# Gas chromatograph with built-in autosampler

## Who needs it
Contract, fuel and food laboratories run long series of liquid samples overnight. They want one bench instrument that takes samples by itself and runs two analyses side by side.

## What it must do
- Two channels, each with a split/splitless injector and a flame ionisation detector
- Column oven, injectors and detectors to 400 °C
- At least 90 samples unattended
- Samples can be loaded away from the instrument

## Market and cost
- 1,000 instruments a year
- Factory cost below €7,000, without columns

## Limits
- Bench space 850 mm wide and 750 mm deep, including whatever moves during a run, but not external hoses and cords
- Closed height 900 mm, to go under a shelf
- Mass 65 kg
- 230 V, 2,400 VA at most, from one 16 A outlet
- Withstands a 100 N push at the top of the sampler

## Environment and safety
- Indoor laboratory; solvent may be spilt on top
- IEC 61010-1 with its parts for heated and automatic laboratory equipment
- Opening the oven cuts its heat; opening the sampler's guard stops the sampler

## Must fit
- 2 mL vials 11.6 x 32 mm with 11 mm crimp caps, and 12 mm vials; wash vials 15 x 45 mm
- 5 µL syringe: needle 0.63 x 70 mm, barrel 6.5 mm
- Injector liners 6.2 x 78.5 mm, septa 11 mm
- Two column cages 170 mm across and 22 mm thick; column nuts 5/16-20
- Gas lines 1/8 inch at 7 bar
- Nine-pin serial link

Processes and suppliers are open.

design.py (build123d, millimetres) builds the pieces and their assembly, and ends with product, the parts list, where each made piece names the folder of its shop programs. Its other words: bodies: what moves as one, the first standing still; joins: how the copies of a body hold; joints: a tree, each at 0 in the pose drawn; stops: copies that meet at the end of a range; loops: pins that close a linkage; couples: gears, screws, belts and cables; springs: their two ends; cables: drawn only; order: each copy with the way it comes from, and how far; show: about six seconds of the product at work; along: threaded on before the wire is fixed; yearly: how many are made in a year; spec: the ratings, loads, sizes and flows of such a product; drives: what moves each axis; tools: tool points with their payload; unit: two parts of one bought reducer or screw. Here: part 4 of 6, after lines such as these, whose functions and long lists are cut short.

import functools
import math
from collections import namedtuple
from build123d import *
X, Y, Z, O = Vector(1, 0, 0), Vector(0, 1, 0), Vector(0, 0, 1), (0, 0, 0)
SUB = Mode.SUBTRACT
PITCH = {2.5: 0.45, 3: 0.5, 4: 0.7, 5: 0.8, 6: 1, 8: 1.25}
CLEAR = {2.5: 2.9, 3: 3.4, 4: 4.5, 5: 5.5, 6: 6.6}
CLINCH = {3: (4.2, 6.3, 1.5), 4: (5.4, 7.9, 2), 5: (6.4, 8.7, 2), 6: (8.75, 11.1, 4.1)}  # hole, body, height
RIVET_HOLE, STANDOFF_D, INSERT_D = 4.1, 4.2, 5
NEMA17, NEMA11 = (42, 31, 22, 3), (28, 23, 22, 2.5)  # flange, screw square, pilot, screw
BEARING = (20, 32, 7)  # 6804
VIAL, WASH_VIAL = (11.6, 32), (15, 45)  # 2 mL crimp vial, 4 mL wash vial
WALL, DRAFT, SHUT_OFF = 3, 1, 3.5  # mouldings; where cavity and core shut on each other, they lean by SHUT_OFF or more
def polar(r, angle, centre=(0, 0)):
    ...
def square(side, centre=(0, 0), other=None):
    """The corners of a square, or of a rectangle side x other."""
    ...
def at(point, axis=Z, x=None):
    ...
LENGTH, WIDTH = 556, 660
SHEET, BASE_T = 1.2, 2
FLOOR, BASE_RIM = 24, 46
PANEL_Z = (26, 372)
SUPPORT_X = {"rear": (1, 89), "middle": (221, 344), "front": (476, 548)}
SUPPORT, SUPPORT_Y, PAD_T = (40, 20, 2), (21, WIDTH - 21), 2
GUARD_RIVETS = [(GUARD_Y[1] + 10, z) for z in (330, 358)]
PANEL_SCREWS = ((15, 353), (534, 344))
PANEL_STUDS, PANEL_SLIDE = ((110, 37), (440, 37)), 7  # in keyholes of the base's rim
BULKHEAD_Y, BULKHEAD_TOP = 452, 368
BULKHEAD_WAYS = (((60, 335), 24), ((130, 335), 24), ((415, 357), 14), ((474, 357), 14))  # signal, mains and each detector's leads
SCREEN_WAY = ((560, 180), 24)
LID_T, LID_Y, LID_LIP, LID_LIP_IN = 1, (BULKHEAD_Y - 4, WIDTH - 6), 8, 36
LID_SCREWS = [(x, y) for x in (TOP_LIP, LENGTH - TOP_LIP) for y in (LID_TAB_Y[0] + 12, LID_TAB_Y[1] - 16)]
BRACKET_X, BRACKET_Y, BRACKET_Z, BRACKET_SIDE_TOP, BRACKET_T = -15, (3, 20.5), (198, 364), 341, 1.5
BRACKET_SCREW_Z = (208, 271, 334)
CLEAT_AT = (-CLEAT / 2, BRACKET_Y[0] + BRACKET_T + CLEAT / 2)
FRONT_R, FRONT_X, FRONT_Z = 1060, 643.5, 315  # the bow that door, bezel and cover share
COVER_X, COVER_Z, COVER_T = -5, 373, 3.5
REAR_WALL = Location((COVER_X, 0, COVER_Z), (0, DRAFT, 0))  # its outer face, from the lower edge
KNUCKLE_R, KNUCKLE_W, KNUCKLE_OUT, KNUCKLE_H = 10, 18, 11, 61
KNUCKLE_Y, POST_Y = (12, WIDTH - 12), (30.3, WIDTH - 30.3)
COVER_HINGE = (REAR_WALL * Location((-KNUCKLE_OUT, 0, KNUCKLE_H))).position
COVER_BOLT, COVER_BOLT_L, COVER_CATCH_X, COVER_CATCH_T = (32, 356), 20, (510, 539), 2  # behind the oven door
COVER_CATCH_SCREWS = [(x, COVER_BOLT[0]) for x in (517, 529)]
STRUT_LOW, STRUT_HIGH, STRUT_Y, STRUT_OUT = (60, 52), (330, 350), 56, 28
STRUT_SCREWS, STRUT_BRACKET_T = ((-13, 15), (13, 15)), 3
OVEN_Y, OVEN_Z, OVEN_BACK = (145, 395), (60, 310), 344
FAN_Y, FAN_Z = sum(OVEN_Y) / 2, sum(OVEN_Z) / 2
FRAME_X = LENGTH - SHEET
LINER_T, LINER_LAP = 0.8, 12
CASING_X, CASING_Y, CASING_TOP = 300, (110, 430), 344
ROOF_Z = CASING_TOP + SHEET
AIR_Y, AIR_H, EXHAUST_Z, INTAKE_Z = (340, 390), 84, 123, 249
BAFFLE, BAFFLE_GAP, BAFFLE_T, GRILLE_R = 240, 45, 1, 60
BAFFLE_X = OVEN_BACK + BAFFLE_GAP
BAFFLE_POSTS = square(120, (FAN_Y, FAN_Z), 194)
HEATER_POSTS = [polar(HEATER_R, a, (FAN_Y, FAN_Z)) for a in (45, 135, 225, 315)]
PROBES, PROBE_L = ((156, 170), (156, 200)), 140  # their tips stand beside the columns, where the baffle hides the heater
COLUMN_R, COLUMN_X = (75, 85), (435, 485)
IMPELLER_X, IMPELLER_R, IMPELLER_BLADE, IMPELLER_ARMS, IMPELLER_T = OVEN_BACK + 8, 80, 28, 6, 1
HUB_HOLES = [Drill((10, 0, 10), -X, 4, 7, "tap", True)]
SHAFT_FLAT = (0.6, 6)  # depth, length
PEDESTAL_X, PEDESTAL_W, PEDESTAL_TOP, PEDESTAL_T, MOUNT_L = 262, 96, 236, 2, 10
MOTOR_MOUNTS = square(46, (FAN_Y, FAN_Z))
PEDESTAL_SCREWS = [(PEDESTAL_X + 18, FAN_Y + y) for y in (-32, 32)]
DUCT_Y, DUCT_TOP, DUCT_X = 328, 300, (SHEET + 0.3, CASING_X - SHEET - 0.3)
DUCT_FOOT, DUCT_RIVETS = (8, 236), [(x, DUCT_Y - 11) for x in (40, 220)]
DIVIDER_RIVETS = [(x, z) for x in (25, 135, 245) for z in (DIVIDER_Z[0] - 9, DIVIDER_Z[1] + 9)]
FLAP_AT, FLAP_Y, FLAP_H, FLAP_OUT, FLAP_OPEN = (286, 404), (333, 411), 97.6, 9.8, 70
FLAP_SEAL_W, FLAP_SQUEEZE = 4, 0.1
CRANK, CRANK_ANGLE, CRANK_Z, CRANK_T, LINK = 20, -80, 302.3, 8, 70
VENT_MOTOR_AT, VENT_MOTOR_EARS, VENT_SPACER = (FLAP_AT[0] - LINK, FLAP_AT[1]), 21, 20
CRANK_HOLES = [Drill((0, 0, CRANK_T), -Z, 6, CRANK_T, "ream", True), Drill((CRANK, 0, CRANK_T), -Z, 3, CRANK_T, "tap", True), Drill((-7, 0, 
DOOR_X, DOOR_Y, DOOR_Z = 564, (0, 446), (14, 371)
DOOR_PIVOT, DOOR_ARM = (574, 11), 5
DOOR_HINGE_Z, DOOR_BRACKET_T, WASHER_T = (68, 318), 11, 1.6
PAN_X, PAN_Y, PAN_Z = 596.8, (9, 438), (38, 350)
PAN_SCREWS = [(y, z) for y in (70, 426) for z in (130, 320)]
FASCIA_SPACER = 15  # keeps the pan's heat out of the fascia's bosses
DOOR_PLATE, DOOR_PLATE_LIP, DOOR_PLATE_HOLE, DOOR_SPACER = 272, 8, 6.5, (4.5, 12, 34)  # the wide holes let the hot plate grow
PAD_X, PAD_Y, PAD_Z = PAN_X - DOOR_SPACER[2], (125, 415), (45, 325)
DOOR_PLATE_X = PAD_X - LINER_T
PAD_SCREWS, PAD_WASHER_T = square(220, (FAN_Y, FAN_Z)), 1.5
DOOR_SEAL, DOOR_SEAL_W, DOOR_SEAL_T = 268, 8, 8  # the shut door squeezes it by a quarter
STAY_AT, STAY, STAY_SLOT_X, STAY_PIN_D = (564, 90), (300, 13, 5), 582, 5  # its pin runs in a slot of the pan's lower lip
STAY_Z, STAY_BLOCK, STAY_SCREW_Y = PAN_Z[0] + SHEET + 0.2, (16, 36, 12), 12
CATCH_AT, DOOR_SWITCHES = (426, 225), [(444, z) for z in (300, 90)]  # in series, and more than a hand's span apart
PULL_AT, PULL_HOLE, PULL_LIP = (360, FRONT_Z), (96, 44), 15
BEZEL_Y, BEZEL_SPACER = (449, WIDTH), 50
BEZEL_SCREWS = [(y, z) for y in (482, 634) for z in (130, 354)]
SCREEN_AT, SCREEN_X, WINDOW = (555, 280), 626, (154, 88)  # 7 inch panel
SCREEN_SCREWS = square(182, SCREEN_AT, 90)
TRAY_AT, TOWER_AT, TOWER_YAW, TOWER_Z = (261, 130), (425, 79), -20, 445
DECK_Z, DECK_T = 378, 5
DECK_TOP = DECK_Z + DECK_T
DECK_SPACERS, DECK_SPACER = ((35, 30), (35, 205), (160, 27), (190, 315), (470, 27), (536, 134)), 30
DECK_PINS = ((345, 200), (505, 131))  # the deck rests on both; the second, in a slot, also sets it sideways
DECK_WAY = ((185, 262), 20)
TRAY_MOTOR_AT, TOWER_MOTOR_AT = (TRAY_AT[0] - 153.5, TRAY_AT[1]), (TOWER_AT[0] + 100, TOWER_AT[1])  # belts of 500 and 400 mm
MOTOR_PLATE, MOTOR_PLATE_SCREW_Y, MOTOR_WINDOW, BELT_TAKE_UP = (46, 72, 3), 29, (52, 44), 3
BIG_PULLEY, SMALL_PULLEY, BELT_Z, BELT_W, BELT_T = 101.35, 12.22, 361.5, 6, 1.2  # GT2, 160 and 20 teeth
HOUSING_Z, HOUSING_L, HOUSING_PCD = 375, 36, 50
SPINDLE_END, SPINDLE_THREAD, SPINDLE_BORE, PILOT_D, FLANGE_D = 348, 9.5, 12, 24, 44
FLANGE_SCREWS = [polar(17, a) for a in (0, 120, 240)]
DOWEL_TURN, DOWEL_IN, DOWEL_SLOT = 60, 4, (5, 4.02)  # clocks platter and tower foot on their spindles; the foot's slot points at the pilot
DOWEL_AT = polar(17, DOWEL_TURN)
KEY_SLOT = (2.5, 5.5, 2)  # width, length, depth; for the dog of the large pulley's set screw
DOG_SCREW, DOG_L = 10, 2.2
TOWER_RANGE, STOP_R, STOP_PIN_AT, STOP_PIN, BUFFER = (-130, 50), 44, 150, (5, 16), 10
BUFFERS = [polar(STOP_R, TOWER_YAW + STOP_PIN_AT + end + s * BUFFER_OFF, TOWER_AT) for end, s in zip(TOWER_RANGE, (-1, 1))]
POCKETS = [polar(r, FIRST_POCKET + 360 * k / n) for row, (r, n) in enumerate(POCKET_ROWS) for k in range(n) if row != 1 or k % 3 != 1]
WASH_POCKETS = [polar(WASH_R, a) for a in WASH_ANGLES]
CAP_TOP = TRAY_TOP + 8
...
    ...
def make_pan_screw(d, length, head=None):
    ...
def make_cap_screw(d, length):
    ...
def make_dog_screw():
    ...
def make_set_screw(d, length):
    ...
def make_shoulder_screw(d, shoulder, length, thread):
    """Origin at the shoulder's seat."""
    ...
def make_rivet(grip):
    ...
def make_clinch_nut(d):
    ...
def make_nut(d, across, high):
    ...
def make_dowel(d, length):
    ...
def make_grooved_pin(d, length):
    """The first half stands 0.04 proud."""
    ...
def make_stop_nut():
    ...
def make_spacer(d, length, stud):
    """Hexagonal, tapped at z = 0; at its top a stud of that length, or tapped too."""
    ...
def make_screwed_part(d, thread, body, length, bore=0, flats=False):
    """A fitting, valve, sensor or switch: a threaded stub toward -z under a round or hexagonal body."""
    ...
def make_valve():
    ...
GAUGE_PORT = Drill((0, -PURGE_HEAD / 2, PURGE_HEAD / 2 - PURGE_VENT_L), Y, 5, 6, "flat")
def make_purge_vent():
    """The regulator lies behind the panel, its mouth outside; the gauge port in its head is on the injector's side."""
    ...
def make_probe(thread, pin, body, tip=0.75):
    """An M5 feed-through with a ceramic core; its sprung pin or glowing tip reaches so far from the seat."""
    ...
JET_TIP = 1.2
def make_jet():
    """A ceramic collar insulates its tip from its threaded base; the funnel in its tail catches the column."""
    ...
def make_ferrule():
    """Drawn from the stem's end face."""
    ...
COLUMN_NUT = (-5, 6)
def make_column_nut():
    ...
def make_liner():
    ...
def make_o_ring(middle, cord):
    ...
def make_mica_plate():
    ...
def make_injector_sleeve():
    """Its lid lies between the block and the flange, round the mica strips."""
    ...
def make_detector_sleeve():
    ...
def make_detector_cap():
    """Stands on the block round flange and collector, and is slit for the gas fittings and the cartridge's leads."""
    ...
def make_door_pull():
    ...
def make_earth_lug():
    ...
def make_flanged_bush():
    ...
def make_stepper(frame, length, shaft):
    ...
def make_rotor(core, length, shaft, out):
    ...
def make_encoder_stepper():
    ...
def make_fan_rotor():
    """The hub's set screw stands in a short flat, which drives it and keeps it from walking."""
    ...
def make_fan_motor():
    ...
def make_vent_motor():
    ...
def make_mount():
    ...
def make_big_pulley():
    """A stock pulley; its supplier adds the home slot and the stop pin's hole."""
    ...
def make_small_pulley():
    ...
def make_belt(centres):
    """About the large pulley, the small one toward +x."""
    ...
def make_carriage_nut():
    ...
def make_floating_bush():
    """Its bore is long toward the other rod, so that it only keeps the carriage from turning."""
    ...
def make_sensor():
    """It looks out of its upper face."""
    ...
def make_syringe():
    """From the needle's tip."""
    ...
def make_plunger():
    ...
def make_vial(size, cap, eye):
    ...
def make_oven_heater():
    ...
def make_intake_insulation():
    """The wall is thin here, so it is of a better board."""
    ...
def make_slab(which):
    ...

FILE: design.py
def make_door_pad():
    with BuildPart() as part:
        block((PAD_X, PAN_X), PAD_Y, PAD_Z)
        fillet(part.edges().filter_by(Axis.X), 10)
        pegs(on_x(PAD_X, PAD_SCREWS), X, DOOR_SPACER[1] + 0.4, PAN_X - PAD_X, SUB)
        with BuildSketch(Plane((PAD_X, FAN_Y, FAN_Z), x_dir=Y, z_dir=X)):  # a cut for the plate's lips
            for grow, mode in ((0.4, Mode.ADD), (-4 * LINER_T, SUB)):
                Rectangle(DOOR_PLATE + grow, DOOR_PLATE + grow, mode=mode)
        extrude(amount=DOOR_PLATE_LIP + 0.5, mode=SUB)
    return part.part


def seal_frame(size, width, radius, thick):
    with BuildPart() as part:
        with BuildSketch():
            RectangleRounded(*size, radius + width)
            RectangleRounded(*(side - 2 * width for side in size), radius, mode=SUB)
        extrude(amount=thick)
    return part.part


def make_door_seal():
    return seal_frame((DOOR_SEAL, DOOR_SEAL), DOOR_SEAL_W, 4, DOOR_SEAL_T)


def make_flap_seal():
    """A narrow rim round the port."""
    return seal_frame([side + 1 + 2 * FLAP_SEAL_W for side in AIR_PORT], FLAP_SEAL_W, 4, CASING_X - SHEET - FLAP_AT[0] - FLAP_OUT + FLAP_SQUEEZE)


def make_door_catch():
    with BuildPart() as part:
        pegs([O], Z, 16, PAN_X - LENGTH)
        pegs([O], Z, 4, 9, SUB)
    return part.part


def make_push_switch():
    return lathe_shape((0, -11), (5.5, -11), (5.5, 0), (4, 0), (4, 6.5), (2, 6.5), (2, DOOR_X - FRAME_X), (0, DOOR_X - FRAME_X))


def make_rocker_switch():
    half = [side / 2 - 0.1 for side in MAINS_SWITCH[:2]]
    with BuildPart() as part:
        block(*[(-h - 1.5, h + 1.5) for h in half], (0, 2))
        block(*[(-h, h) for h in half], (-MAINS_SWITCH[2], 0))
        prism(Plane.XZ.offset(-9), [(-12, 2), (12, 2), (12, 6), (-12, 3)], 18)
        for s in (-1, 1):  # a barb on a sprung arm at each end
            prism(Plane.XZ.offset(-4), [(s * half[0], -SHEET - 0.1), (s * (half[0] + 0.6), -SHEET - 0.1), (s * (half[0] + 0.6), -SHEET - 0.6), (s * half[0], -SHEET - 5)], 8)
            block((s * (half[0] - 2.2), s * (half[0] - 1)), (-half[1], half[1]), (4 - MAINS_SWITCH[2], -0.5), SUB)
    return part.part


def make_gland():
    with BuildPart() as part:
        turned([(4.5, -8), (8, -8), (8, 0), (7.6, 3.5), (7.6, 5.5), (10.6, 5.5), (10.6, 19), (7.6, 25), (4.5, 25)])
        hexagon(19, 0, 3.5)
        pierce([O], Z, 9, 10)
    return part.part


def make_grommet(hole, t=SHEET):
    r = hole / 2
    return lathe_shape((r - 2, -1.5), (r + 2, -1.5), (r + 2, 0), (r, 0), (r, t), (r + 2, t), (r + 2, t + 1.5), (r - 2, t + 1.5))


def make_footed_box(size, foot, screws, centre, thick=2):
    """A supply, transformer, filter, relay, capacitor or screen on its flange; the screws are given in the same coordinates as the centre."""
    with BuildPart() as part:
        Box(*size, align=(Align.CENTER, Align.CENTER, Align.MIN))
        Box(*foot, thick, align=(Align.CENTER, Align.CENTER, Align.MIN))
        pierce([(u - centre[0], v - centre[1], 0) for u, v in screws], Z, CLEAR[4] if size[2] > 20 else CLEAR[3])
    return part.part


def make_bay_fan():
    with BuildPart() as part:
        with BuildSketch():
            RectangleRounded(80, 80, 4)
            Circle(38, mode=SUB)
            Circle(16)
            with PolarLocations(27, 7):
                Rectangle(24, 9, rotation=20)
            with Locations(*square(71.5)):
                Circle(2, mode=SUB)
        extrude(amount=25)
    return part.part


def make_serial_socket():
    with BuildPart() as part:
        block((-15.5, 15.5), (-6.2, 6.2), (0, 5))
        block((-8.4, 8.4), (-4, 4), (-6, 12))
        pierce([(y - SERIAL_AT[0], 0, 2) for y, _ in SERIAL_SCREWS], Z, 3)
    return part.part


EYE_W, STRUT_PISTON = 19.6, 70


def strut_eye(z):
    pegs([(0, -EYE_W / 2, z)], Y, 14, EYE_W)
    pierce([(0, 0, z)], Y, 6.1, EYE_W)


def make_strut_tube():
    end = STRUT_PISTON + STRUT_STROKE + 10
    with BuildPart() as part:
        turned([(0, 0), (5, 0), (5, 16), (9, 20), (9, end + 12), (4.04, end + 12), (4.04, end), (7.04, end), (7.04, STRUT_PISTON), (0, STRUT_PISTON)])
        strut_eye(0)
    return part.part


def make_strut_rod():
    with BuildPart() as part:
        turned([(0, STRUT_PISTON), (7, STRUT_PISTON), (7, STRUT_PISTON + 10), (4, STRUT_PISTON + 10), (4, STRUT_WAY.length), (0, STRUT_WAY.length)])
        strut_eye(STRUT_WAY.length)
    return part.part


# ================================================================ what the bought parts are, and where they go
def thread(male, d, start, end, pitch=None):
    return {"male": male, "d": d, "pitch": pitch or PITCH[d], "from": list(start), "to": list(end)}


def stub(d, length, pitch=None):
    return thread(True, d, O, (0, 0, -length), pitch)


def tapped(points, axis, d, depth):
    return [thread(False, d, p, Vector(p) + axis * depth) for p in points]


STOCK = {}  # piece: its shape and its entry in the parts list
FITTED = {}  # a set of copies that go in together: piece, body, places


def buy(piece, name, shape, finish="zinc steel", **more):
    STOCK[piece] = (shape, {"bought": name, "finish": finish, **more})


def fit(tag, piece, places, body="frame"):
    FITTED[tag] = (piece, body, list(places))


def facing(points, axis, x=None, frame=Location()):
    return [frame * at(p, axis, x) for p in points]


def screws(tag, d, length, points, axis, body="frame", frame=Location(), cap=False, hot=False):
    """Pan or cap screws with their heads toward the axis; stainless where it is too hot for zinc."""
    piece = f"{'Cap screw' if cap else 'Stainless screw' if hot else 'Screw'} M{d}x{length}"
    buy(piece, f"{'ISO4762' if cap else 'ISO7045'} M{d}x{length}", functools.partial(make_cap_screw if cap else make_pan_screw, d, length), STEEL if hot else "zinc steel")
    fit(tag, piece, facing(points, axis, None, frame), body)


def rivets(tag, grip, points, axis):
    buy(f"Rivet 4x{grip}", f"RIVET 4x{grip}", functools.partial(make_rivet, grip))
    fit(tag, f"Rivet 4x{grip}", facing(points, axis))


def clinch_nuts(tag, d, points, axis, body="frame", frame=Location()):
    buy(f"Clinch nut M{d}", f"CLINCH M{d}", functools.partial(make_clinch_nut, d))
    fit(tag, f"Clinch nut M{d}", facing(points, axis, None, frame), body)


def copies(piece):
    shape = STOCK[piece][0]()
    return [place * shape for name, _, places in FITTED.values() if name == piece for place in places]


def named(tag):
    """The names of a set's copies; any other word is a copy's name itself."""
    if tag not in FITTED:
        return [tag]
    piece, sets = FITTED[tag][0], list(FITTED)
    before = sum(len(FITTED[other][2]) for other in sets[: sets.index(tag)] if FITTED[other][0] == piece)
    return [f"{piece}-{before + k + 1}" for k in range(len(FITTED[tag][2]))]


STEEL, BLACK, ALU, BRASS, RUBBER = "stainless steel", "black plastic", "aluminium", "brass", "black rubber"
WOOL = {"finish": "#e8e2d4 plastic", "material": "mineral fibre felt"}
STEPPER, LIFT_MOTOR = "stepper motor 42 x 34 mm, 1.8 deg, 0.28 N m, 24 V 1.2 A", "stepper motor 42 x 34 mm, 0.28 N m, 24 V 1.2 A, with lead screw 8 x 10 and nut"
DOSE_MOTOR, FAN_MOTOR = "stepper motor 28 x 32 mm, 0.06 N m, 24 V 0.6 A, with lead screw 5 x 2 and nut", "induction motor 230 V 40 W, 1400 rpm, long stainless shaft with a flat, with thermal cut-out"
VENT_MOTOR, STRUT, SYRINGE = "geared stepper motor 32 mm, 24 V 0.2 A, 0.5 N m", "stop-and-stay friction gas spring 8/18, 80 N, friction 60 N", "autosampler syringe 5 uL, needle 0.63 x 70"
TOWER_MOTOR, MOTOR_L = f"{STEPPER}, with encoder of 1000 lines", 34

buy("Foot pad", "FOOT 20x2", lambda: lathe_shape((0, -PAD_T), (8.4, -PAD_T), (10, 0), (0, 0)), RUBBER)
buy("Insert M4", "INSERT M4x6", lambda: ring(4, INSERT_D, 6, -6), BRASS)
buy("Standoff M3x8", "STANDOFF M3x8", lambda: ring(3, STANDOFF_D, STANDOFF_L))
buy("Board spacer", "hexagon spacer M3 x 10, tapped through", lambda: make_nut(3, 5.5, BOARD_SPACER), BRASS, material="brass C360", threads=tapped([O], Z, 3, BOARD_SPACER))
buy("Panel stud", "shouldered weld stud 4 x 2.4, head 8", lambda: lathe_shape((0, 0), (2, 0), (2, BASE_T + 0.4), (4, BASE_T + 0.4), (4, BASE_T + 1.9), (0, BASE_T + 1.9)), "steel", material="mild steel S235")
buy("Panel screw", "ISO7045 M5x10", lambda: make_pan_screw(5, 10), "white paint")
buy("Tapping screw", "TAPPING 2.9x9.5", lambda: make_pan_screw(2.9, 9.5, (5.5, 2.4)))
buy("Set screw M3x4", "ISO4026 M3x4", lambda: make_set_screw(3, 4), "blackened steel")
buy("Set screw M4x6", "ISO4026 M4x6", lambda: make_set_screw(4, 6), STEEL)
buy("Dog screw", "dog point set screw ISO 4028 M4 x 10", make_dog_screw, "blackened steel", material="steel", threads=[stub(4, DOG_SCREW - DOG_L)])
buy("Nut M5", "ISO4032 M5", lambda: make_nut(5, 8, 4.7))
buy("Stop nut M5", "ISO7040 M5", make_stop_nut)
buy("Washer M4", "ISO7089 M4", lambda: ring(4.3, 9, 0.8))
buy("Earth stud", "STUD M4x12", lambda: lathe_shape((0, 0), (2, 0), (2, 11.5), (1.5, 12), (0, 12)))
buy("Earth lug", "ring terminal M4, tinned copper", make_earth_lug, material="copper")
buy("Lock washer", "serrated lock washer M4", lambda: ring(4.3, 8, 0.8), material="spring steel")
buy("Earth nut", "ISO4032 M4", lambda: make_nut(4, 7, 3.2))
buy("Nylon washer", "NYLON M6", lambda: ring(6.4, 12, WASHER_T), "white plastic")
buy("Panel washer", "NYLON M5", lambda: ring(5.3, 10, 1), "white plastic")
buy("Magnet", "MAGNET 6x3", lambda: lathe_shape(O[:2], (3, 0), (3, 3), (0, 3)), "chrome")
for piece, d, length in (("Dowel 4x90", 4, 90), ("Dowel 4x8", 4, 2 * DOWEL_IN), ("Stop pin", *STOP_PIN)):
    buy(piece, f"ISO2338 {d}x{length}", functools.partial(make_dowel, d, length), STEEL)
buy("Buffer", "rubber buffer 10 x 10, M4", lambda: make_screwed_part(4, DECK_T, BUFFER, BUFFER), RUBBER, material="rubber NBR", threads=[stub(4, DECK_T)])
buy("Wave spring", "bearing preload wave spring 31.7 x 27.5, free height 3, 40 N at 1.5", lambda: ring(27.5, 31.7, WAVE_T), "steel", material="spring steel", grams=1)
for d, length in ((3, 14), (6, 20), (6, 30)):
    buy(f"Hinge pin {d}x{length}", f"half-length knurled pin {d} x {length}", functools.partial(make_grooved_pin, d, length), STEEL, material="stainless steel 303")
buy("Bearing inner ring", "BEARING 6804", lambda: ring(BEARING[0], 23.8, BEARING[2]), "steel")
buy("Bearing outer ring", "BEARING 6804", lambda: ring(24.3, *BEARING[1:]), "steel")
buy("Locknut", "self-locking bearing nut GUK 20 x 1", lambda: ring(20, 32, 7.4), material="steel", threads=[thread(False, 20, O, (0, 0, 7.4), 1)])
for piece, d, length, stud in (("Deck spacer", 4, DECK_SPACER, 6), ("Bezel spacer", 4, BEZEL_SPACER, 6), ("Baffle spacer", 4, BAFFLE_GAP, 0), ("Motor spacer", 3, VENT_SPACER, 4)):
    ends = [thread(False, d, O, (0, 0, 9)), thread(bool(stud), d, (0, 0, length), (0, 0, length + (stud or -9)))]
    buy(piece, f"hexagon spacer M{d} x {length}, {'male-female' if stud else 'female-female'}", functools.partial(make_spacer, d, length, stud), STEEL, material="stainless steel 303", threads=ends)
buy("Strut screw", "shoulder screw 6 x 20, M5 x 9.5", lambda: make_shoulder_screw(5, 6, 20, 9.5), material="steel", threads=[stub(5, 9.5)])
buy("Fascia spacer", f"insulating hexagon spacer M4 x {FASCIA_SPACER}, male-female, PPS", lambda: make_spacer(4, FASCIA_SPACER, 6), BLACK, material="PPS-GF40", threads=[*tapped([O], Z, 4, 9), thread(True, 4, (0, 0, FASCIA_SPACER), (0, 0, FASCIA_SPACER + 6))])
buy("Link screw", "shoulder screw 4 x 2.2, M3, with locking patch", lambda: make_shoulder_screw(3, 4, 2.2, 5), STEEL, material="steel", threads=[stub(3, 5)])
buy("Stay screw", "shoulder screw 5 x 2, M4, with locking patch", lambda: make_shoulder_screw(4, STAY_PIN_D, 2, STAY[2]), "blackened steel", material="alloy steel 42CrMo4", threads=[stub(4, STAY[2])])
buy("Thumbscrew", "knurled thumbscrew M4 x 8, head 20", lambda: make_screwed_part(4, 8, 20, 8), BLACK, grams=5, threads=[stub(4, 8)])
buy("Strut tube", STRUT, make_strut_tube, "black paint", material="steel", grams=190)
buy("Strut rod", STRUT, make_strut_rod, "chrome", material="steel", grams=130)
buy("Flap bush", "flanged dry graphite bronze bush 6 x 8 x 4", make_flanged_bush, BRASS, material="sintered bronze")
buy("Rod bush", "sintered bronze bush 8 x 12 x 12", lambda: ring(ROD_D + 0.04, 12.03, 12), BRASS, material="sintered bronze")
buy("Floating bush", "sintered bronze floating bush 8 x 12 x 12, oval bore", make_floating_bush, BRASS, material="sintered bronze")
buy("Rod bumper", "rubber buffer ring 8 x 13 x 3", lambda: ring(ROD_D - 0.25, 13, BUMPER_T), RUBBER, material="rubber NBR")
buy("Pin bumper", "rubber buffer ring 4 x 8 x 4", lambda: ring(3.85, 8, 4), RUBBER, material="rubber NBR")
buy("Stepper stator", STEPPER, lambda: make_stepper(NEMA17, MOTOR_L, 5), "blackened steel", material="steel", grams=175, threads=tapped(on_z(0, square(NEMA17[1])), -Z, 3, 4.5))
buy("Stepper rotor", STEPPER, lambda: make_rotor(21, MOTOR_L, 5, 24), "steel", material="steel", grams=45)
buy("Tower stator", TOWER_MOTOR, make_encoder_stepper, "blackened steel", material="steel", grams=195, threads=tapped(on_z(0, square(NEMA17[1])), -Z, 3, 4.5))
buy("Tower rotor", TOWER_MOTOR, lambda: make_rotor(21, MOTOR_L, 5, 24), "steel", material="steel", grams=45)
buy("Carriage stator", LIFT_MOTOR, lambda: make_stepper(NEMA17, MOTOR_L, 8), "blackened steel", material="steel", grams=175, threads=tapped(on_z(0, square(NEMA17[1])), -Z, 3, 4.5))
buy("Carriage screw", LIFT_MOTOR, lambda: make_rotor(21, MOTOR_L, 8, 145), "steel", material="steel", grams=95)
buy("Carriage nut", LIFT_MOTOR, make_carriage_nut, BLACK, material="acetal (POM)", grams=3)

buy("Plunger stator", DOSE_MOTOR, lambda: make_stepper(NEMA11, 32, 5), "blackened steel", material="steel", grams=85, threads=tapped(on_z(0, square(NEMA11[1])), -Z, 2.5, 3.75))
buy("Plunger screw", DOSE_MOTOR, lambda: make_rotor(14, 32, 5, 76), "steel", material="steel", grams=35)
buy("Plunger nut", DOSE_MOTOR, lambda: lathe_shape((2.53, -SLIDE_T), (4, -SLIDE_T), (4, 0), (5.5, 0), (5.5, 2), (2.53, 2)), BRASS, material="brass C360", grams=4, threads=[stub(8, SLIDE_T)])
buy("Fan stator", FAN_MOTOR, make_fan_motor, "grey paint", material="steel", grams=1600, threads=tapped(on_z(0, square(46)), -Z, 4, 8))
buy("Fan rotor", FAN_MOTOR, make_fan_rotor, STEEL, material="stainless steel 304", grams=500)
buy("Vent stator", VENT_MOTOR, make_vent_motor, material="steel", grams=85)
buy("Vent rotor", VENT_MOTOR, lambda: make_rotor(16, 28, 6, DUCT_TOP + SHEET + VENT_SPACER - CRANK_Z), "steel", material="steel", grams=20)
buy("Motor mount", "rubber vibration mount 15 x 10, M4", make_mount, RUBBER, grams=7, threads=[stub(4, 6), thread(False, 4, (0, 0, MOUNT_L), (0, 0, MOUNT_L - 6.5))])
buy("Large pulley", "timing pulley GT2, 160 teeth, bore 20", make_big_pulley, ALU, material="aluminium 6061-T6", threads=[thread(False, 4, (0, 10, BIG_HUB), (0, 18, BIG_HUB))])
buy("Small pulley", "timing pulley GT2, 20 teeth, bore 5", make_small_pulley, ALU, material="aluminium 6061-T6", threads=[thread(False, 3, (0, 2.5, SMALL_HUB), (0, 8, SMALL_HUB))])
buy("Tray belt", "timing belt GT2, 500 x 6", lambda: make_belt(TRAY_AT[0] - TRAY_MOTOR_AT[0]), RUBBER, material="rubber CR")
buy("Tower belt", "timing belt GT2, 400 x 6", lambda: make_belt(TOWER_MOTOR_AT[0] - TOWER_AT[0]), RUBBER, material="rubber CR")
buy("Optical sensor", "reflective optical switch 5 V, range 1 to 12 mm", make_sensor, BLACK, grams=1)
buy("Hall sensor", "Hall switch 5 V", make_sensor, BLACK, grams=1)
buy("Syringe", SYRINGE, make_syringe, "clear", material="glass", grams=9)
buy("Plunger", SYRINGE, make_plunger, STEEL, material="stainless steel 304", grams=2)
buy("Sample vial", "crimp vial 2 mL, 11.6 x 32, capped", lambda: make_vial(VIAL, 11.4, 5.5), ALU, material="glass", grams=4, prop=True)
buy("Wash vial", "wash vial 4 mL, 15 x 45, capped", lambda: make_vial(WASH_VIAL, 14.6, 9), BLACK, material="glass", grams=9, prop=True)
buy("Wash septum", "PTFE-faced septum 9 x 0.5", lambda: ring(0.7, 9, 0.5), "white rubber", material="silicone", prop=True)
buy("Oven heater", "open nichrome coil heater 230 V 1600 W on ceramic posts", make_oven_heater, STEEL, material="stainless steel 304", grams=160, threads=tapped(on_x(BAFFLE_X, HEATER_POSTS), -X, 4, 9))
PROBE = (0, -PROBE_L), (2, -PROBE_L), (2, -7), (3, -7), (3, 0), (5, 0), (5, 10), (0, 10)
buy("Oven sensor", "resistance thermometer Pt100, four wires, M6, 500 C", lambda: lathe_shape(*PROBE), STEEL, material="stainless steel 304", threads=[stub(6, 7)])
buy("Oven cut-out", "thermal cut-out probe 480 C, 230 V 16 A, M6", lambda: lathe_shape(*PROBE), STEEL, material="stainless steel 304", threads=[stub(6, 7)])
for kind, length in CARTRIDGE_L.items():
    outline = (0, -length), (3.22, -length), (3.22, 0), (2, 0), (2, 6), (0, 6)
    buy(f"{kind.title()} cartridge", f"cartridge heater 40 V 70 W with Pt100 and thermal fuse, 6.5 x {length}", functools.partial(lathe_shape, *outline), STEEL, material="stainless steel 304")
buy("Disc springs", "stack of six Inconel 718 disc springs 8 x 3.2 x 0.5, free height 4.2, 200 N at 3.7", lambda: ring(*DISC_SPRING, DISC_STACK), STEEL, material="spring steel", grams=1)
buy("Mica plate", "mica laminate 5 mm, 700 C, cut 34 x 16", make_mica_plate, "#b8b0a0 plastic", material="mica", grams=4)
for piece, cut, shape, grams in (
    ("Zone sleeve", "a sleeve with a lid", make_injector_sleeve, 30),
    ("Detector sleeve", "a sleeve", make_detector_sleeve, 10),
    ("Detector cap", "a cap", make_detector_cap, 25),
    ("Intake insulation", "a slab of 18 mm", make_intake_insulation, 65),
):
    buy(piece, f"microporous insulation in glass cloth, 900 C, cut as {cut}", shape, WOOL["finish"], material="mineral fibre board", grams=grams)
for which, grams in (("floor", 480), ("side", 580), ("roof", 390), ("rear", 870), ("duct", 390)):
    buy(f"{which.title()} insulation", f"rigid mineral fibre board, 250 kg/m3, 650 C, cut for the {which}", functools.partial(make_slab, which), WOOL["finish"], material="mineral fibre board", grams=grams)
buy("Door pad", "mineral fibre pad 34 mm in glass cloth, 650 C", make_door_pad, grams=710, **WOOL)
buy("Door seal", "soft hollow knitted glass fibre seal 8 x 8, 30 N/m at 2 mm", make_door_seal, grams=25, **WOOL)
buy("Door spacer", "steatite spacer 4.5 x 12 x 34", lambda: ring(*DOOR_SPACER), "white plastic", material="steatite ceramic", grams=9)
buy("Flap seal", "soft knitted glass fibre seal 4 x 3.1", make_flap_seal, grams=2, **WOOL)
buy("Pad washer", "large washer 4.3 x 20 x 1.5", lambda: ring(4.3, 20, PAD_WASHER_T), STEEL, material="stainless steel 304")
buy("Door catch", "magnetic catch 16 x 41, samarium-cobalt, 60 N, M4", make_door_catch, STEEL, material="steel", grams=45, threads=tapped([O], Z, 4, 9))
buy("Door pull", "snap-in recessed pull 104 x 52", make_door_pull, "#eef1f5 plastic", material="ABS")
buy("Door switch", "plunger switch 250 V 5 A, 125 C, M8, overtravel 4 mm", make_push_switch, BLACK, grams=6, threads=[thread(True, 8, O, (0, 0, 6.5))])
buy("Switch nut", "ISO4035 M8", lambda: make_nut(8, 13, 4))
buy("Mains switch", "two-pole rocker switch 250 V 16 A, inrush 100 A, snap-in 30 x 22", make_rocker_switch, BLACK, material="PA6", grams=15)
buy("Gland", "GLAND M16", make_gland, BLACK)
buy("Gland nut", "gland locknut M16 x 1.5", lambda: make_nut(16, 22, 5), BLACK, threads=[thread(False, 16, O, (0, 0, 5), 1.5)])
buy("Grommet 24", "rubber grommet 24", lambda: make_grommet(24), RUBBER, material="rubber EPDM")
buy("Grommet 14", "rubber grommet 14", lambda: make_grommet(14), RUBBER, material="rubber EPDM")
buy("Can grommet", "rubber grommet 14 for 1 mm sheet", lambda: make_grommet(CAN_WAY, CAN_T), RUBBER, material="rubber EPDM")
buy("Deck grommet", "rubber grommet 20 for 5 mm plate", lambda: make_grommet(DECK_WAY[1], DECK_T), RUBBER, material="rubber EPDM")
buy("Column", "capillary column 60 m x 0.25 mm on its cage", lambda: ring(2 * COLUMN_R[0], 2 * COLUMN_R[1], 22, -11), "copper", material="glass", grams=70)
buy("Column nut", "column nut 5/16-20", make_column_nut, STEEL, material="stainless steel 316", threads=[thread(False, COLUMN_THREAD[0], (0, 0, -FERRULE_BACK), (0, 0, COLUMN_NUT[1]), COLUMN_THREAD[1])])
buy("Ferrule", "graphite reducing ferrule 5 mm, 60 deg, for 0.25 mm columns", make_ferrule, "dark grey plastic", material="graphite", grams=0.1)
buy("Liner", "quartz injector liner 6.2 x 78.5, notched", make_liner, "clear", material="glass")
SEAL_IN = SEAL_SEAT * (1 - math.sqrt(0.5))  # from the O-ring's middle to the liner, the chamfer and the head
buy("Liner seal", "O-ring 6 x 1.5, FFKM", lambda: make_o_ring(LINER_D + 2 * SEAL_IN, 1.5), RUBBER, material="rubber FFKM")
buy("Septum", "silicone septum 11 x 3", lambda: ring(0.7, 11, SEPTUM_T), "red rubber", material="silicone")
buy("Jet", "capillary flame jet 0.3 mm with insulated tip and a tail of 55 mm, M8", make_jet, STEEL, material="stainless steel 316", threads=[stub(8, 5)])
buy("Insulator", "alumina washer 7.1 x 14.8 x 3", lambda: ring(*INSULATOR), "white plastic", material="alumina ceramic", grams=1.5)
buy("Signal probe", "ceramic feed-through with sprung pin and coaxial socket, M5", lambda: make_probe(4, COLLECTOR_R - COLLAR_R, PROBE_BODY), STEEL, material="stainless steel 316", grams=9, threads=[stub(5, 4)])
buy("Polariser", "ceramic feed-through 500 V with sprung pin, M5", lambda: make_probe(6, COLLECTOR_R - JET_TIP, PROBE_BODY), STEEL, material="stainless steel 316", grams=9, threads=[stub(5, 6)])
buy("Igniter", "hot-surface igniter 24 V 5 W, M5", lambda: make_probe(5.5, CHIMNEY_R - 1, IGNITER_BODY, 1.5), STEEL, material="stainless steel 316", grams=6, threads=[stub(5, 5.5)])
for piece, name, sizes, finish, grams in (
    ("Tube fitting", "compression fitting 1/16 inch with flow restrictor, M5 with captive gasket", (5, 5, 8, 12, 1.7, True), STEEL, 5),
    ("Split trap", "charcoal trap with compression fitting 1/16 inch, M5 with captive gasket", (5, 5, 14, TRAP_L, 1.7, True), STEEL, 25),
    ("Gas inlet", "compression fitting 1/8 inch, M5 with captive gasket", (5, 5, 10, 20, 3, True), BRASS, 12),
    ("Pressure sensor", "pressure sensor 10 bar, 5 V, with its own reference, output 0 to 2 V, M5 with captive gasket", (5, 5, 12, 14), STEEL, 10),
    ("Port plug", "blanking plug M5 with captive gasket", (5, 5, 8, 4, 0, True), STEEL, 2),
):
    buy(piece, name, functools.partial(make_screwed_part, *sizes), finish, material="stainless steel 316", grams=grams, threads=[stub(*sizes[:2])])
buy("Braze fitting", "braze-in compression fitting 1/16 inch, spigot 4.9", lambda: make_screwed_part(4.9, 3, 8, 12, 1.7, True), STEEL, material="stainless steel 316")
buy("Valve", "proportional cartridge solenoid valve 24 V 2 W, normally closed, M8, with its O-rings", make_valve, BLACK, material="stainless steel 316", grams=55, threads=[stub(8, 6)])
buy("Purge vent", "septum purge regulator 3 mL/min, 1/16 inch, with an M5 gauge port at its inlet, for a panel, M10 x 0.75", make_purge_vent, STEEL, material="stainless steel 316", grams=65, threads=[thread(True, 10, O, (0, 0, 8), 0.75), *tapped([GAUGE_PORT.at], Y, 5, GAUGE_PORT.depth)])
buy("Purge vent nut", "ISO4035 M10x0.75", lambda: make_nut(10, 16, 5))
buy("Oven relay", "solid-state relay 230 V 25 A, input 4 to 32 V, with terminal cover", lambda: make_footed_box((45, 36, 23), (45, 58), RELAY_SCREWS, RELAY_AT), BLACK, grams=90)
buy("Fan capacitor", "motor run capacitor 2.5 uF 450 V AC, class S2, potted, with a two-core lead", lambda: make_footed_box(CAPACITOR, (70, CAPACITOR[1]), CAPACITOR_SCREWS, CAPACITOR_AT, CAPACITOR_FOOT), BLACK, grams=35)
buy("Supply", "enclosed power supply 230 V to 24 V 150 W", lambda: make_footed_box((159, 97, 30), (184, 97), SUPPLY_SCREWS, SUPPLY_AT), ALU, material="aluminium 5052-H32", grams=550)
buy("Transformer", "safety transformer 230 V to 40 V 300 VA with thermal fuse and 8 A secondary fuse", lambda: make_footed_box((105, 76, 92), (100, 116), TRANSFORMER_SCREWS, TRANSFORMER_AT), "grey paint", material="steel", grams=4700)
buy("Mains filter", "mains filter 230 V 16 A with a 12.5 A slow fuse in each pole", lambda: make_footed_box((50, 60, 40), (50, 86), FILTER_SCREWS, FILTER_AT), material="steel", grams=260)
buy("Touchscreen", "colour touchscreen 7 inch, 24 V 5 W", lambda: make_footed_box((170, 104, 10.5), (192, 104), SCREEN_SCREWS, SCREEN_AT), BLACK, grams=380)
buy("Bay fan", "fan 80 x 25, 24 V 2 W", make_bay_fan, BLACK, grams=85, threads=tapped(on_z(0, square(71.5)), Z, 4, 25))
buy("Serial socket", "panel socket DE-9", make_serial_socket, grams=10, threads=tapped([(y - SERIAL_AT[0], 0, 0) for y, _ in SERIAL_SCREWS], Z, 3, 5))

# chassis
SUPPORTS = {which: [Location((sum(x) / 2, y, PAD_T + SUPPORT[1] / 2)) for y in SUPPORT_Y] for which, x in SUPPORT_X.items()}
fit("foot pads", "Foot pad", [place * Location((0, 0, -SUPPORT[1] / 2)) for pair in SUPPORTS.values() for place in pair])
rivets("support rivets", 4, on_z(FLOOR, SUPPORT_RIVETS), Z)
clinch_nuts("base nuts", 4, on_z(FLOOR - BASE_T, BASE_NUTS), -Z)
rivets("rear rivets", 3.2, on_x(0, RIM_RIVETS), -X)
rivets("front rivets", 3.2, on_x(LENGTH, RIM_RIVETS), X)
rivets("casing floor rivets", 3.2, on_z(FLOOR + SHEET, CASING_RIVETS), Z)
rivets("duct rivets", 3.2, on_z(FLOOR + SHEET, DUCT_RIVETS), Z)
rivets("bulkhead floor rivets", 3.2, on_z(FLOOR + SHEET, BULKHEAD_FLOOR_RIVETS), Z)
rivets("bulkhead rear rivets", 2.4, on_x(0, BULKHEAD_RIVETS), -X)
rivets("bulkhead front rivets", 2.4, on_x(LENGTH, BULKHEAD_RIVETS), X)
rivets("casing back rivets", 2.4, on_x(CASING_X - SHEET, CASING_REAR_RIVETS), -X)
rivets("guard rivets", 2.4, on_x(0, GUARD_RIVETS), -X)
rivets("divider rivets", 2.4, on_y(DUCT_Y, DIVIDER_RIVETS), -Y)
rivets("roof rivets", 2.4, on_z(ROOF_Z, CASING_RIVETS), Z)
for side, y, out in (("left", 0, -1), ("right", WIDTH, 1)):
    fit(f"{side} panel washers", "Panel washer", facing(on_y(y, PANEL_SCREWS), Y * out))
    fit(f"{side} panel screws", "Panel screw", facing(on_y(y + out, PANEL_SCREWS), Y * out))
    fit(f"{side} studs", "Panel stud", facing(on_y(y - out * SHEET, PANEL_STUDS), Y * -out))
    for end, (x, z) in zip(("rear", "front"), PANEL_SCREWS):
        clinch_nuts(f"{end} {side} nut", 5, [(x, y - out * 2 * SHEET, z)], Y * -out)
screws("cleat screws", 4, 8, on_x(SHEET, CLEAT_SCREWS), X)
fit("bracket washers", "Washer M4", facing([(CLEAT_AT[0], BRACKET_Y[0], z) for z in BRACKET_SCREW_Z], -Y))
screws("bracket screws", 4, 8, [(CLEAT_AT[0], BRACKET_Y[0] - 0.8, z) for z in BRACKET_SCREW_Z], -Y)
screws("post screws", 4, 8, on_x(SHEET, POST_SCREWS), X)
for end, points in (("rear", LID_SCREWS[:2]), ("front", LID_SCREWS[2:])):
    clinch_nuts(f"{end} lid nuts", 3, on_z(PANEL_Z[1] - SHEET, points), -Z)
screws("lid screws", 3, 6, on_z(PANEL_Z[1] + LID_T, LID_SCREWS), Z)

# oven
for which in ("floor", "roof", "rear", "duct"):
    fit(f"{which} slab", f"{which.title()} insulation", [Location()])
fit("side slabs", "Side insulation", [Location(), Location((0, OVEN_Y[1] + 2 - CASING_Y[0], 0))])
fit("intake slab", "Intake insulation", [Location()])
fit("oven heater", "Oven heater", [Location()])
fit("baffle spacers", "Baffle spacer", facing(on_x(OVEN_BACK, BAFFLE_POSTS), X))
screws("heater screws", 4, 8, on_x(BAFFLE_X + BAFFLE_T, HEATER_POSTS), X, hot=True)
screws("baffle spacer screws", 4, 8, on_x(LINER_X[0], BAFFLE_POSTS), -X, hot=True)
screws("baffle screws", 4, 8, on_x(BAFFLE_X + BAFFLE_T, BAFFLE_POSTS), X, hot=True)
clinch_nuts("probe nuts", 6, on_x(CASING_X - SHEET, PROBES), -X)
PROBE_X = CASING_X - SHEET - CLINCH[6][2]
fit("oven sensor", "Oven sensor", [at((PROBE_X, *PROBES[0]), -X)])
fit("oven cut-out", "Oven cut-out", [at((PROBE_X, *PROBES[1]), -X)])
fit("columns", "Column", facing([(x, FAN_Y, FAN_Z) for x in COLUMN_X], X))
FAN_FACE, IMPELLER = at((PEDESTAL_X - MOUNT_L, FAN_Y, FAN_Z), X, Y), at((IMPELLER_X, FAN_Y, FAN_Z), X, Y)
fit("fan stator", "Fan stator", [FAN_FACE])
fit("fan rotor", "Fan rotor", [FAN_FACE], "fan")
fit("motor mounts", "Motor mount", facing(on_x(PEDESTAL_X - MOUNT_L, MOTOR_MOUNTS), X))
screws("mount screws", 4, 8, on_x(PEDESTAL_X + PEDESTAL_T, MOTOR_MOUNTS), X)
screws("pedestal screws", 4, 8, on_z(FLOOR + PEDESTAL_T, PEDESTAL_SCREWS), Z)
fit("hub set screw", "Set screw M4x6", [IMPELLER * at(Vector(HUB_HOLES[0].at) - X * SHAFT_FLAT[0], X)], "fan")

# vent
DUCT_ROOF = DUCT_TOP + SHEET
CRANKS = [Location((*p, CRANK_Z), (0, 0, CRANK_ANGLE)) for p in (VENT_MOTOR_AT, FLAP_AT)]
CRANK_PINS = [(place * Location((CRANK, 0, CRANK_T))).position for place in CRANKS]
fit("lower flap bush", "Flap bush", [Location((*FLAP_AT, FLOOR))])
fit("upper flap bush", "Flap bush", [Location((*FLAP_AT, DUCT_ROOF))])
fit("flap seals", "Flap seal", facing([(FLAP_AT[0] + FLAP_OUT, sum(AIR_Y) / 2, z) for z in (EXHAUST_Z, INTAKE_Z)], X, Y), "flap")
clinch_nuts("duct nuts", 3, on_z(DUCT_TOP, [*VENT_EARS, VENT_SENSOR_SCREW]), -Z)
fit("vent spacers", "Motor spacer", facing(on_z(DUCT_ROOF + VENT_SPACER, VENT_EARS), -Z, X))
fit("vent stator", "Vent stator", [at((*VENT_MOTOR_AT, DUCT_ROOF + VENT_SPACER), -Z, X)])
fit("vent rotor", "Vent rotor", FITTED["vent stator"][2], "vent crank")
screws("vent motor screws", 3, 6, on_z(DUCT_ROOF + VENT_SPACER + 1, VENT_EARS), Z)
for body, place, pin in zip(("vent crank", "flap"), CRANKS, CRANK_PINS):
    fit(f"{body} set screw", "Set screw M3x4", [place * at(CRANK_HOLES[2].at, -X)], body)
    fit(f"{body} pin", "Link screw", [Location(pin)], body)


def sensor(tag, place, body="frame", screw=8, piece="Optical sensor", face_down=False):
    fit(tag, piece, [place * at((0, 0, SENSOR_T), -Z, X) if face_down else place], body)
    screws(f"{tag} screw", 3, screw, [(SENSOR_SCREW_X, 0, SENSOR_T)], Z, body, place)


sensor("vent sensor", Location((VENT_LENS[0], VENT_LENS[1] + LENS_X, DUCT_ROOF), (0, 0, -90)))

# injectors, detectors and gas
for kind, zones, top, length in (("injector", INJECTORS, HEAD_Z, 75), ("detector", DETECTORS, COLLECTOR_Z, 50)):
    fixings, floor = [(x + s * ZONE_SCREW, y) for x, y in zones for s in (-1, 1)], top - ZONE_SCREW_SINK[1]
    fit(f"{kind} springs", "Disc springs", [Location(p) for p in on_z(floor, fixings)])
    screws(f"{kind} screws", 3, length, on_z(floor + DISC_STACK, fixings), Z, cap=True, hot=True)
    screws(f"{kind} head screws", 3, 10, [(x, y + s * HEAD_SCREW, top + HEAD_T) for x, y in zones for s in (-1, 1)], Z, cap=True, hot=True)
    fit(f"{kind} cartridges", f"{kind.title()} cartridge", [Location((x, y + CARTRIDGE_Y, CARTRIDGE_TOP[kind])) for x, y in zones])
for tag, piece, hosts, z in (
    ("upper mica", "Mica plate", ZONES, ROOF_Z),
    ("lower mica", "Mica plate", ZONES, HEATER_BLOCK_Z),
    ("lower neck mica", "Mica plate", INJECTORS, INJECTOR_Z - NECK_L),
    ("upper neck mica", "Mica plate", INJECTORS, INJECTOR_Z - MICA_T),
    ("injector sleeves", "Zone sleeve", INJECTORS, ROOF_Z),
    ("detector sleeves", "Detector sleeve", DETECTORS, ROOF_Z),
    ("detector caps", "Detector cap", DETECTORS, DETECTOR_Z),
    ("ferrules", "Ferrule", ZONES, STEM_END),
    ("column nuts", "Column nut", ZONES, STEM_END),
    ("liners", "Liner", INJECTORS, INJECTOR_Z + LINER_Z),
    ("liner seals", "Liner seal", INJECTORS, INJECTOR_Z + ZONE_TOP - SEAL_IN),
    ("septa", "Septum", INJECTORS, HEAD_Z + HEAD_TOP - SEPTUM_SEAT),
    ("jets", "Jet", DETECTORS, DETECTOR_Z + ZONE_TOP),
    ("lower insulators", "Insulator", DETECTORS, COLLECTOR_Z + INSULATOR_Z),
    ("upper insulators", "Insulator", DETECTORS, COLLECTOR_Z + CHIMNEY_Z - INSULATOR[2]),
):
    fit(tag, piece, [Location(p) for p in on_z(z, hosts)])
clinch_nuts("shield nuts", 3, on_z(CASING_TOP, SHIELD_SCREWS), -Z)
screws("shield screws", 3, 6, on_z(ROOF_Z + SHIELD_T, SHIELD_SCREWS), Z)
MANIFOLDS = on_x(SHEET, MANIFOLD_AT)
SPLIT_MANIFOLDS = [p for k, p in enumerate(MANIFOLDS) if GASES[k // 2] == "split"]
SUPPLY_MANIFOLDS = [p for p in MANIFOLDS if p not in SPLIT_MANIFOLDS]
for tag, piece, hosts, port in (
    ("split fittings", "Braze fitting", on_z(INJECTOR_Z, INJECTORS), SPLIT_PORT[0]),
    ("carrier fittings", "Braze fitting", on_z(HEAD_Z, INJECTORS), CARRIER_PORT[0]),
    ("purge fittings", "Braze fitting", on_z(HEAD_Z, INJECTORS), PURGE_PORT[0]),
    ("air fittings", "Braze fitting", on_z(DETECTOR_Z, DETECTORS), AIR_PORT_HOLES[0]),
    ("hydrogen fittings", "Braze fitting", on_z(DETECTOR_Z, DETECTORS), HYDROGEN_PORT[0]),
    ("signal probes", "Signal probe", on_z(COLLECTOR_Z, DETECTORS), COLLECTOR_PORTS["signal"]),
    ("igniters", "Igniter", on_z(COLLECTOR_Z + CHIMNEY_Z, DETECTORS), IGNITER_PORT),
    ("polarisers", "Polariser", on_z(COLLECTOR_Z, DETECTORS), COLLECTOR_PORTS["polariser"]),
    ("outlet fittings", "Tube fitting", SUPPLY_MANIFOLDS, MANIFOLD_HOLES[1]),
    ("split traps", "Split trap", SPLIT_MANIFOLDS, MANIFOLD_HOLES[1]),
    ("gas inlets", "Gas inlet", MANIFOLDS, MANIFOLD_HOLES[2]),
    ("valves", "Valve", MANIFOLDS, MANIFOLD_HOLES[3]),
    ("pressure sensors", "Pressure sensor", SUPPLY_MANIFOLDS, MANIFOLD_HOLES[4]),
    ("port plugs", "Port plug", SPLIT_MANIFOLDS, MANIFOLD_HOLES[4]),
):
    fit(tag, piece, [Location(p) * at(port.at, -port.along, X if port.along.Z else Z) for p in hosts])
fit("purge vents", "Purge vent", facing(on_x(SHEET, PURGE_VENTS), -X, -Y))
fit("head pressure sensors", "Pressure sensor", [place * at(GAUGE_PORT.at, -GAUGE_PORT.along) for place in FITTED["purge vents"][2]])
fit("purge vent nuts", "Purge vent nut", facing(on_x(0, PURGE_VENTS), -X))
screws("manifold screws", 3, 8, on_x(0, MANIFOLD_FIXINGS), -X)
fit("deck pin nuts", "Nut M5", facing(on_z(CASING_TOP, DECK_PINS), -Z))

# electrics
BAY_BOARDS = standoffs("Main board", "Heater board", "Amplifier")
BAY_BOARD_Y, GAS_BOARD_Z, SAMPLER_BOARD_Z = BULKHEAD_Y + STANDOFF_L, FLOOR - BASE_T + STANDOFF_L, DECK_TOP + BOARD_SPACER
fit("bay standoffs", "Standoff M3x8", facing(on_y(BULKHEAD_Y, BAY_BOARDS), Y))
fit("gas standoffs", "Standoff M3x8", facing(on_z(FLOOR - BASE_T, standoffs("Gas board")), Z))
fit("board spacers", "Board spacer", facing(on_z(DECK_TOP, standoffs("Sampler board")), Z), "cover")
screws("board spacer screws", 3, 8, on_z(DECK_Z, standoffs("Sampler board")), -Z, "cover")
screws("bay board screws", 3, 6, on_y(BAY_BOARD_Y + BOARD_T, BAY_BOARDS), Y)
clinch_nuts("can nuts", 3, on_y(BULKHEAD_Y, CAN_SCREWS), -Y)
screws("can screws", 3, 6, on_y(BULKHEAD_Y + SHEET + CAN_T, CAN_SCREWS), Y)
fit("can grommets", "Can grommet", facing(on_y(CAN_Y - CAN_T, CAN_WAYS), Y))
screws("gas board screws", 3, 6, on_z(GAS_BOARD_Z + BOARD_T, standoffs("Gas board")), Z)
screws("sampler board screws", 3, 6, on_z(SAMPLER_BOARD_Z + BOARD_T, standoffs("Sampler board")), Z, "cover")
for piece, centre in (("Supply", SUPPLY_AT), ("Transformer", TRANSFORMER_AT), ("Mains filter", FILTER_AT), ("Oven relay", RELAY_AT), ("Fan capacitor", CAPACITOR_AT)):
    fit(piece.lower(), piece, [Location((*centre, FLOOR))])
screws("supply screws", 4, 8, on_z(FLOOR + 2, BAY_SCREWS), Z)
screws("capacitor screws", 4, 8, on_z(FLOOR + CAPACITOR_FOOT, CAPACITOR_SCREWS), Z)
for piece, z in (("Earth stud", FLOOR - BASE_T), ("Earth lug", FLOOR), ("Lock washer", FLOOR + 0.8), ("Earth nut", FLOOR + 1.6)):
    fit(piece.lower(), piece, [Location(p) for p in on_z(z, EARTHS)])
fit("bay fan", "Bay fan", [at((SHEET, *BAY_FAN_AT), X, Y)])
screws("bay fan screws", 4, 10, on_x(0, BAY_FAN_SCREWS), -X)
fit("serial socket", "Serial socket", [at((SHEET, *SERIAL_AT), X, Y)])

screws("serial screws", 3, 6, on_x(0, SERIAL_SCREWS), -X)
fit("gland", "Gland", [at((0, *GLAND_AT), -X, Y)])
fit("gland nut", "Gland nut", [at((SHEET, *GLAND_AT), X, Y)])
fit("mains switch", "Mains switch", [at((0, *MAINS_SWITCH_AT), -X, Y)])
fit("door switches", "Door switch", facing(on_x(FRAME_X, DOOR_SWITCHES), X, Z))
fit("switch nuts", "Switch nut", facing(on_x(LENGTH, DOOR_SWITCHES), X, Z))
fit("bulkhead grommets", "Grommet 24", facing(on_y(BULKHEAD_Y, [centre for centre, _ in BULKHEAD_WAYS[:2]]), Y))
fit("screen grommet", "Grommet 24", [at((FRAME_X, *SCREEN_WAY[0]), X)])
fit("detector grommets", "Grommet 14", facing(on_y(BULKHEAD_Y, [centre for centre, _ in BULKHEAD_WAYS[2:]]), Y))
fit("touchscreen", "Touchscreen", [at((SCREEN_X, *SCREEN_AT), X, Y)])
fit("screen screws", "Tapping screw", facing(on_x(SCREEN_X, SCREEN_SCREWS), -X))
fit("bezel inserts", "Insert M4", facing(on_x(LENGTH + BEZEL_SPACER, BEZEL_SCREWS), -X))
fit("bezel spacers", "Bezel spacer", facing(on_x(LENGTH, BEZEL_SCREWS), X))
screws("bezel screws", 4, 8, on_x(FRAME_X, BEZEL_SCREWS), -X)

# oven door
screws("door bracket screws", 4, 8, on_x(FRAME_X, DOOR_BRACKET_FIXINGS), -X)
fit("door pins", "Hinge pin 6x20", [Location((*DOOR_PIVOT, z)) for z in DOOR_HINGE_Z])
screws("stay block screws", 4, 10, on_x(FRAME_X - BASE_T, STAY_FIXINGS), -X)
fit("stay pin", "Hinge pin 6x20", [Location((*STAY_AT, STAY_Z - STAY_BLOCK[2]))])
fit("stay screw", "Stay screw", [at((*stay_pin(0), STAY_Z), -Z)], "door stay")
fit("door washers", "Nylon washer", [Location((*DOOR_PIVOT, z + DOOR_BRACKET_T)) for z in DOOR_HINGE_Z])
screws("door leaf screws", 4, 8, on_x(PAN_X + SHEET, [*DOOR_LEAF_FIXINGS, CATCH_AT]), X, "oven door")
clinch_nuts("pad nuts", 4, on_x(PAN_X + SHEET, PAD_SCREWS), X, "oven door")
fit("door catch", "Door catch", [at((PAN_X, *CATCH_AT), -X)], "oven door")
fit("fascia inserts", "Insert M4", facing(on_x(PAN_X + SHEET + FASCIA_SPACER, PAN_SCREWS), -X), "oven door")
fit("fascia spacers", "Fascia spacer", facing(on_x(PAN_X + SHEET, PAN_SCREWS), X), "oven door")
screws("fascia screws", 4, 8, on_x(PAN_X, PAN_SCREWS), -X, "oven door")
fit("door pad", "Door pad", [Location()], "oven door")
fit("door seal", "Door seal", [at((DOOR_PLATE_X - DOOR_SEAL_T, FAN_Y, FAN_Z), X, Y)], "oven door")
fit("door spacers", "Door spacer", facing(on_x(PAD_X, PAD_SCREWS), X), "oven door")
fit("door pull", "Door pull", [at((FRONT_X, *PULL_AT), X, Y)], "oven door")
fit("pad washers", "Pad washer", facing(on_x(DOOR_PLATE_X, PAD_SCREWS), -X), "oven door")
screws("pad screws", 4, 40, on_x(DOOR_PLATE_X - PAD_WASHER_T, PAD_SCREWS), -X, "oven door", hot=True)

# top cover, its hinges and gas spring
fit("cover inserts", "Insert M4", facing(on_z(DECK_TOP + DECK_SPACER, DECK_SPACERS), -Z), "cover")
fit("deck spacers", "Deck spacer", facing(on_z(DECK_TOP, DECK_SPACERS), Z), "cover")
fit("deck washers", "Washer M4", facing(on_z(DECK_Z, DECK_SPACERS), -Z), "cover")
screws("deck screws", 4, 12, on_z(DECK_Z - 0.8, DECK_SPACERS), -Z, "cover")
screws("knuckle screws", 3, 10, on_x(COVER_T, KNUCKLE_FIXINGS), X, "cover", REAR_WALL)
screws("rail screws", 3, 10, on_x(COVER_T, RAIL_FIXINGS), X, "cover", REAR_WALL)
for side, y, out in zip(("left", "right"), POST_Y, (-1, 1)):
    fit(f"{side} hinge pin", "Hinge pin 6x30", [at((COVER_HINGE.X, y - out * KNUCKLE_W / 2, COVER_HINGE.Z), Y * out)])
screws("cover catch screws", 4, 6, on_z(DECK_Z - COVER_CATCH_T, COVER_CATCH_SCREWS), -Z, "cover")
clinch_nuts("cover nut", 5, on_x(FRAME_X, [COVER_BOLT]), -X)
screws("cover bolt", 5, COVER_BOLT_L, on_x(LENGTH, [COVER_BOLT]), X, "cover bolt")
STRUT_PLACE = at((STRUT_LOW[0], STRUT_Y - 10, STRUT_LOW[1]), STRUT_WAY, Y.cross(STRUT_WAY))
fit("strut tube", "Strut tube", [STRUT_PLACE], "strut tube")
fit("strut rod", "Strut rod", [STRUT_PLACE], "strut rod")
for end, eye, body in (("lower", STRUT_LOW, "frame"), ("upper", STRUT_HIGH, "cover")):
    fit(f"{end} strut screw", "Strut screw", facing(on_y(STRUT_Y, [eye]), -Y), body)
    fit(f"{end} strut nut", "Stop nut M5", facing(on_y(STRUT_Y + STRUT_BRACKET_T, [eye]), Y), body)
screws("lower strut bracket screws", 4, 8, on_z(FLOOR + STRUT_BRACKET_T, STRUT_FIXINGS[0]), Z)
screws("upper strut bracket screws", 4, 8, on_z(DECK_Z - STRUT_BRACKET_T, STRUT_FIXINGS[1]), -Z, "cover")

# the two turning joints
fit("deck grommet", "Deck grommet", [Location((*DECK_WAY[0], DECK_Z))], "cover")
screws("housing screws", 4, 8, on_z(DECK_TOP + 4, HOUSING_SCREWS), Z, "cover", cap=True)
MOTOR_PLATE_Z = DECK_Z - MOTOR_PLATE[2]
screws("motor plate screws", 4, 8, on_z(MOTOR_PLATE_Z, MOTOR_PLATE_SCREWS), -Z, "cover")
SPINDLES = {"tray": TRAY * Location((0, 0, SPINDLE_END)), "tower": TOWER * Location((0, 0, SPINDLE_END - TOWER_Z))}
PULLEYS = {joint: place * Location((0, 0, BELT_Z - SPINDLE_END)) for joint, place in SPINDLES.items()}
for joint, centre, motor, kind, turn, home in zip(SPINDLES, (TRAY_AT, TOWER_AT), (TRAY_MOTOR_AT, TOWER_MOTOR_AT), ("Stepper", "Tower"), (180, 0), HOME_SENSORS):
    for level, z in (("lower", HOUSING_Z), ("upper", HOUSING_Z + HOUSING_L - BEARING[2])):
        fit(f"{joint} {level} outer ring", "Bearing outer ring", [Location((*centre, z))], "cover")
        fit(f"{joint} {level} inner ring", "Bearing inner ring", [Location((*centre, z))], joint)
    fit(f"{joint} wave spring", "Wave spring", [Location((*centre, HOUSING_Z + BEARING[2]))], "cover")
    fit(f"{joint} dowel", "Dowel 4x8", [SPINDLES[joint] * Location((*DOWEL_AT, SPINDLE_TOP[joint] - DOWEL_IN))], joint)
    fit(f"{joint} pulley", "Large pulley", [PULLEYS[joint]], joint)
    fit(f"{joint} pulley screw", "Dog screw", [PULLEYS[joint] * at((0, BEARING[0] / 2 - KEY_SLOT[2] + DOG_SCREW, BIG_HUB), Y)], joint)
    fit(f"{joint} locknut", "Locknut", [at((*centre, BELT_Z - 4.5), -Z)], joint)
    fit(f"{joint} stator", f"{kind} stator", [at((*motor, DECK_Z), -Z, X)], "cover")
    screws(f"{joint} motor screws", 3, 6, on_z(MOTOR_PLATE_Z, square(NEMA17[1], motor)), -Z, "cover")
    fit(f"{joint} rotor", f"{kind} rotor", [at((*motor, DECK_Z), -Z, X)], f"{joint} motor")
    fit(f"{joint} pinion", "Small pulley", [Location((*motor, BELT_Z))], f"{joint} motor")
    fit(f"{joint} pinion screw", "Set screw M3x4", [at((motor[0], motor[1] + 6.5, BELT_Z + SMALL_HUB), Y)], f"{joint} motor")
    fit(f"{joint} belt", f"{joint.title()} belt", [Location((*centre, BELT_Z), (0, 0, turn))], "cover")
    sensor(f"{joint} sensor", at((*home, DECK_Z), -Z, X), "cover")
fit("stop pin", "Stop pin", [PULLEYS["tower"] * Location((*polar(STOP_R, STOP_PIN_AT), -4.5))], "tower")
fit("buffers", "Buffer", facing(on_z(DECK_Z, BUFFERS), -Z), "cover")
fit("platter washers", "Washer M4", facing(on_z(HUB_Z + WALL, FLANGE_SCREWS), Z, None, TRAY), "tray")
screws("platter screws", 4, 8, on_z(HUB_Z + WALL + 0.8, FLANGE_SCREWS), Z, "tray", TRAY)
for k, rack in enumerate(RACKS, 1):
    fit(f"rack {k} screws", "Tapping screw", facing(on_z(PLATTER_TOP, RING_POSTS), -Z, None, rack), "tray")
fit("sample vials", "Sample vial", facing(on_z(VIAL_SEAT, POCKETS[:3]), Z, None, TRAY), "tray")
fit("wash vials", "Wash vial", facing(on_z(CAP_TOP - WASH_VIAL[1], [WASH_POCKETS[k] for k in (1, 4, 5)]), Z, None, TRAY), "tray")
fit("wash septa", "Wash septum", [place * Location((0, 0, WASH_VIAL[1] - 0.5)) for place in FITTED["wash vials"][2]], "tray")

# tower
screws("foot screws", 4, 10, on_z(FOOT_H[1], FLANGE_SCREWS), Z, "tower", TOWER, cap=True)
screws("frame bolts", 4, 45, on_z(FOOT_H[1] + FRAME_BLOCK_H, FRAME_BOLTS), Z, "tower", TOWER, cap=True)
for side, s in (("near", -1), ("far", 1)):
    screws(f"{side} flange screws", 4, 10, [(x, s * (WEB_W / 2 + WEB_R + WEB_T), FOOT_H[1] + h) for x, h in FRAME_BLOCK_TAPS], Y * s, "tower", TOWER, cap=True)
screws("block screws", 4, 10, [(WEB_X + WEB_T, y, sum(BLOCK_H) / 2) for y in (-BLOCK_SCREW_Y, BLOCK_SCREW_Y)], X, "tower", TOWER, cap=True)
fit("rod set screws", "Set screw M4x6", [TOWER * Location((ROD_X, 0, BLOCK_H[0])) * at(h.at, -h.along) for h in ROD_CLAMPS], "tower")
fit("lower bumpers", "Rod bumper", facing(on_z(FOOT_H[1], RODS), Z, None, TOWER), "tower")
fit("upper bumpers", "Rod bumper", facing(on_z(CARRIAGE_H[1], RODS), Z, None, TOWER), "tower")
fit("carriage stator", "Carriage stator", [TOWER * at((ROD_X, 0, BLOCK_H[1]), -Z, X)], "tower")
fit("carriage screw", "Carriage screw", FITTED["carriage stator"][2], "carriage screw")
screws("carriage motor screws", 3, 16, on_z(BLOCK_H[0], square(NEMA17[1], (ROD_X, 0))), -Z, "tower", TOWER)
sensor("carriage sensor", TOWER * at((WEB_X, *CARRIAGE_SENSOR_AT), -X, Z), "tower")
sensor("vial sensor", TOWER * Location((*FOOT_SENSORS[0], FOOT_H[1])), "tower", face_down=True)
sensor("door sensor", TOWER * Location((*FOOT_SENSORS[1], FOOT_H[1])), "tower", piece="Hall sensor")
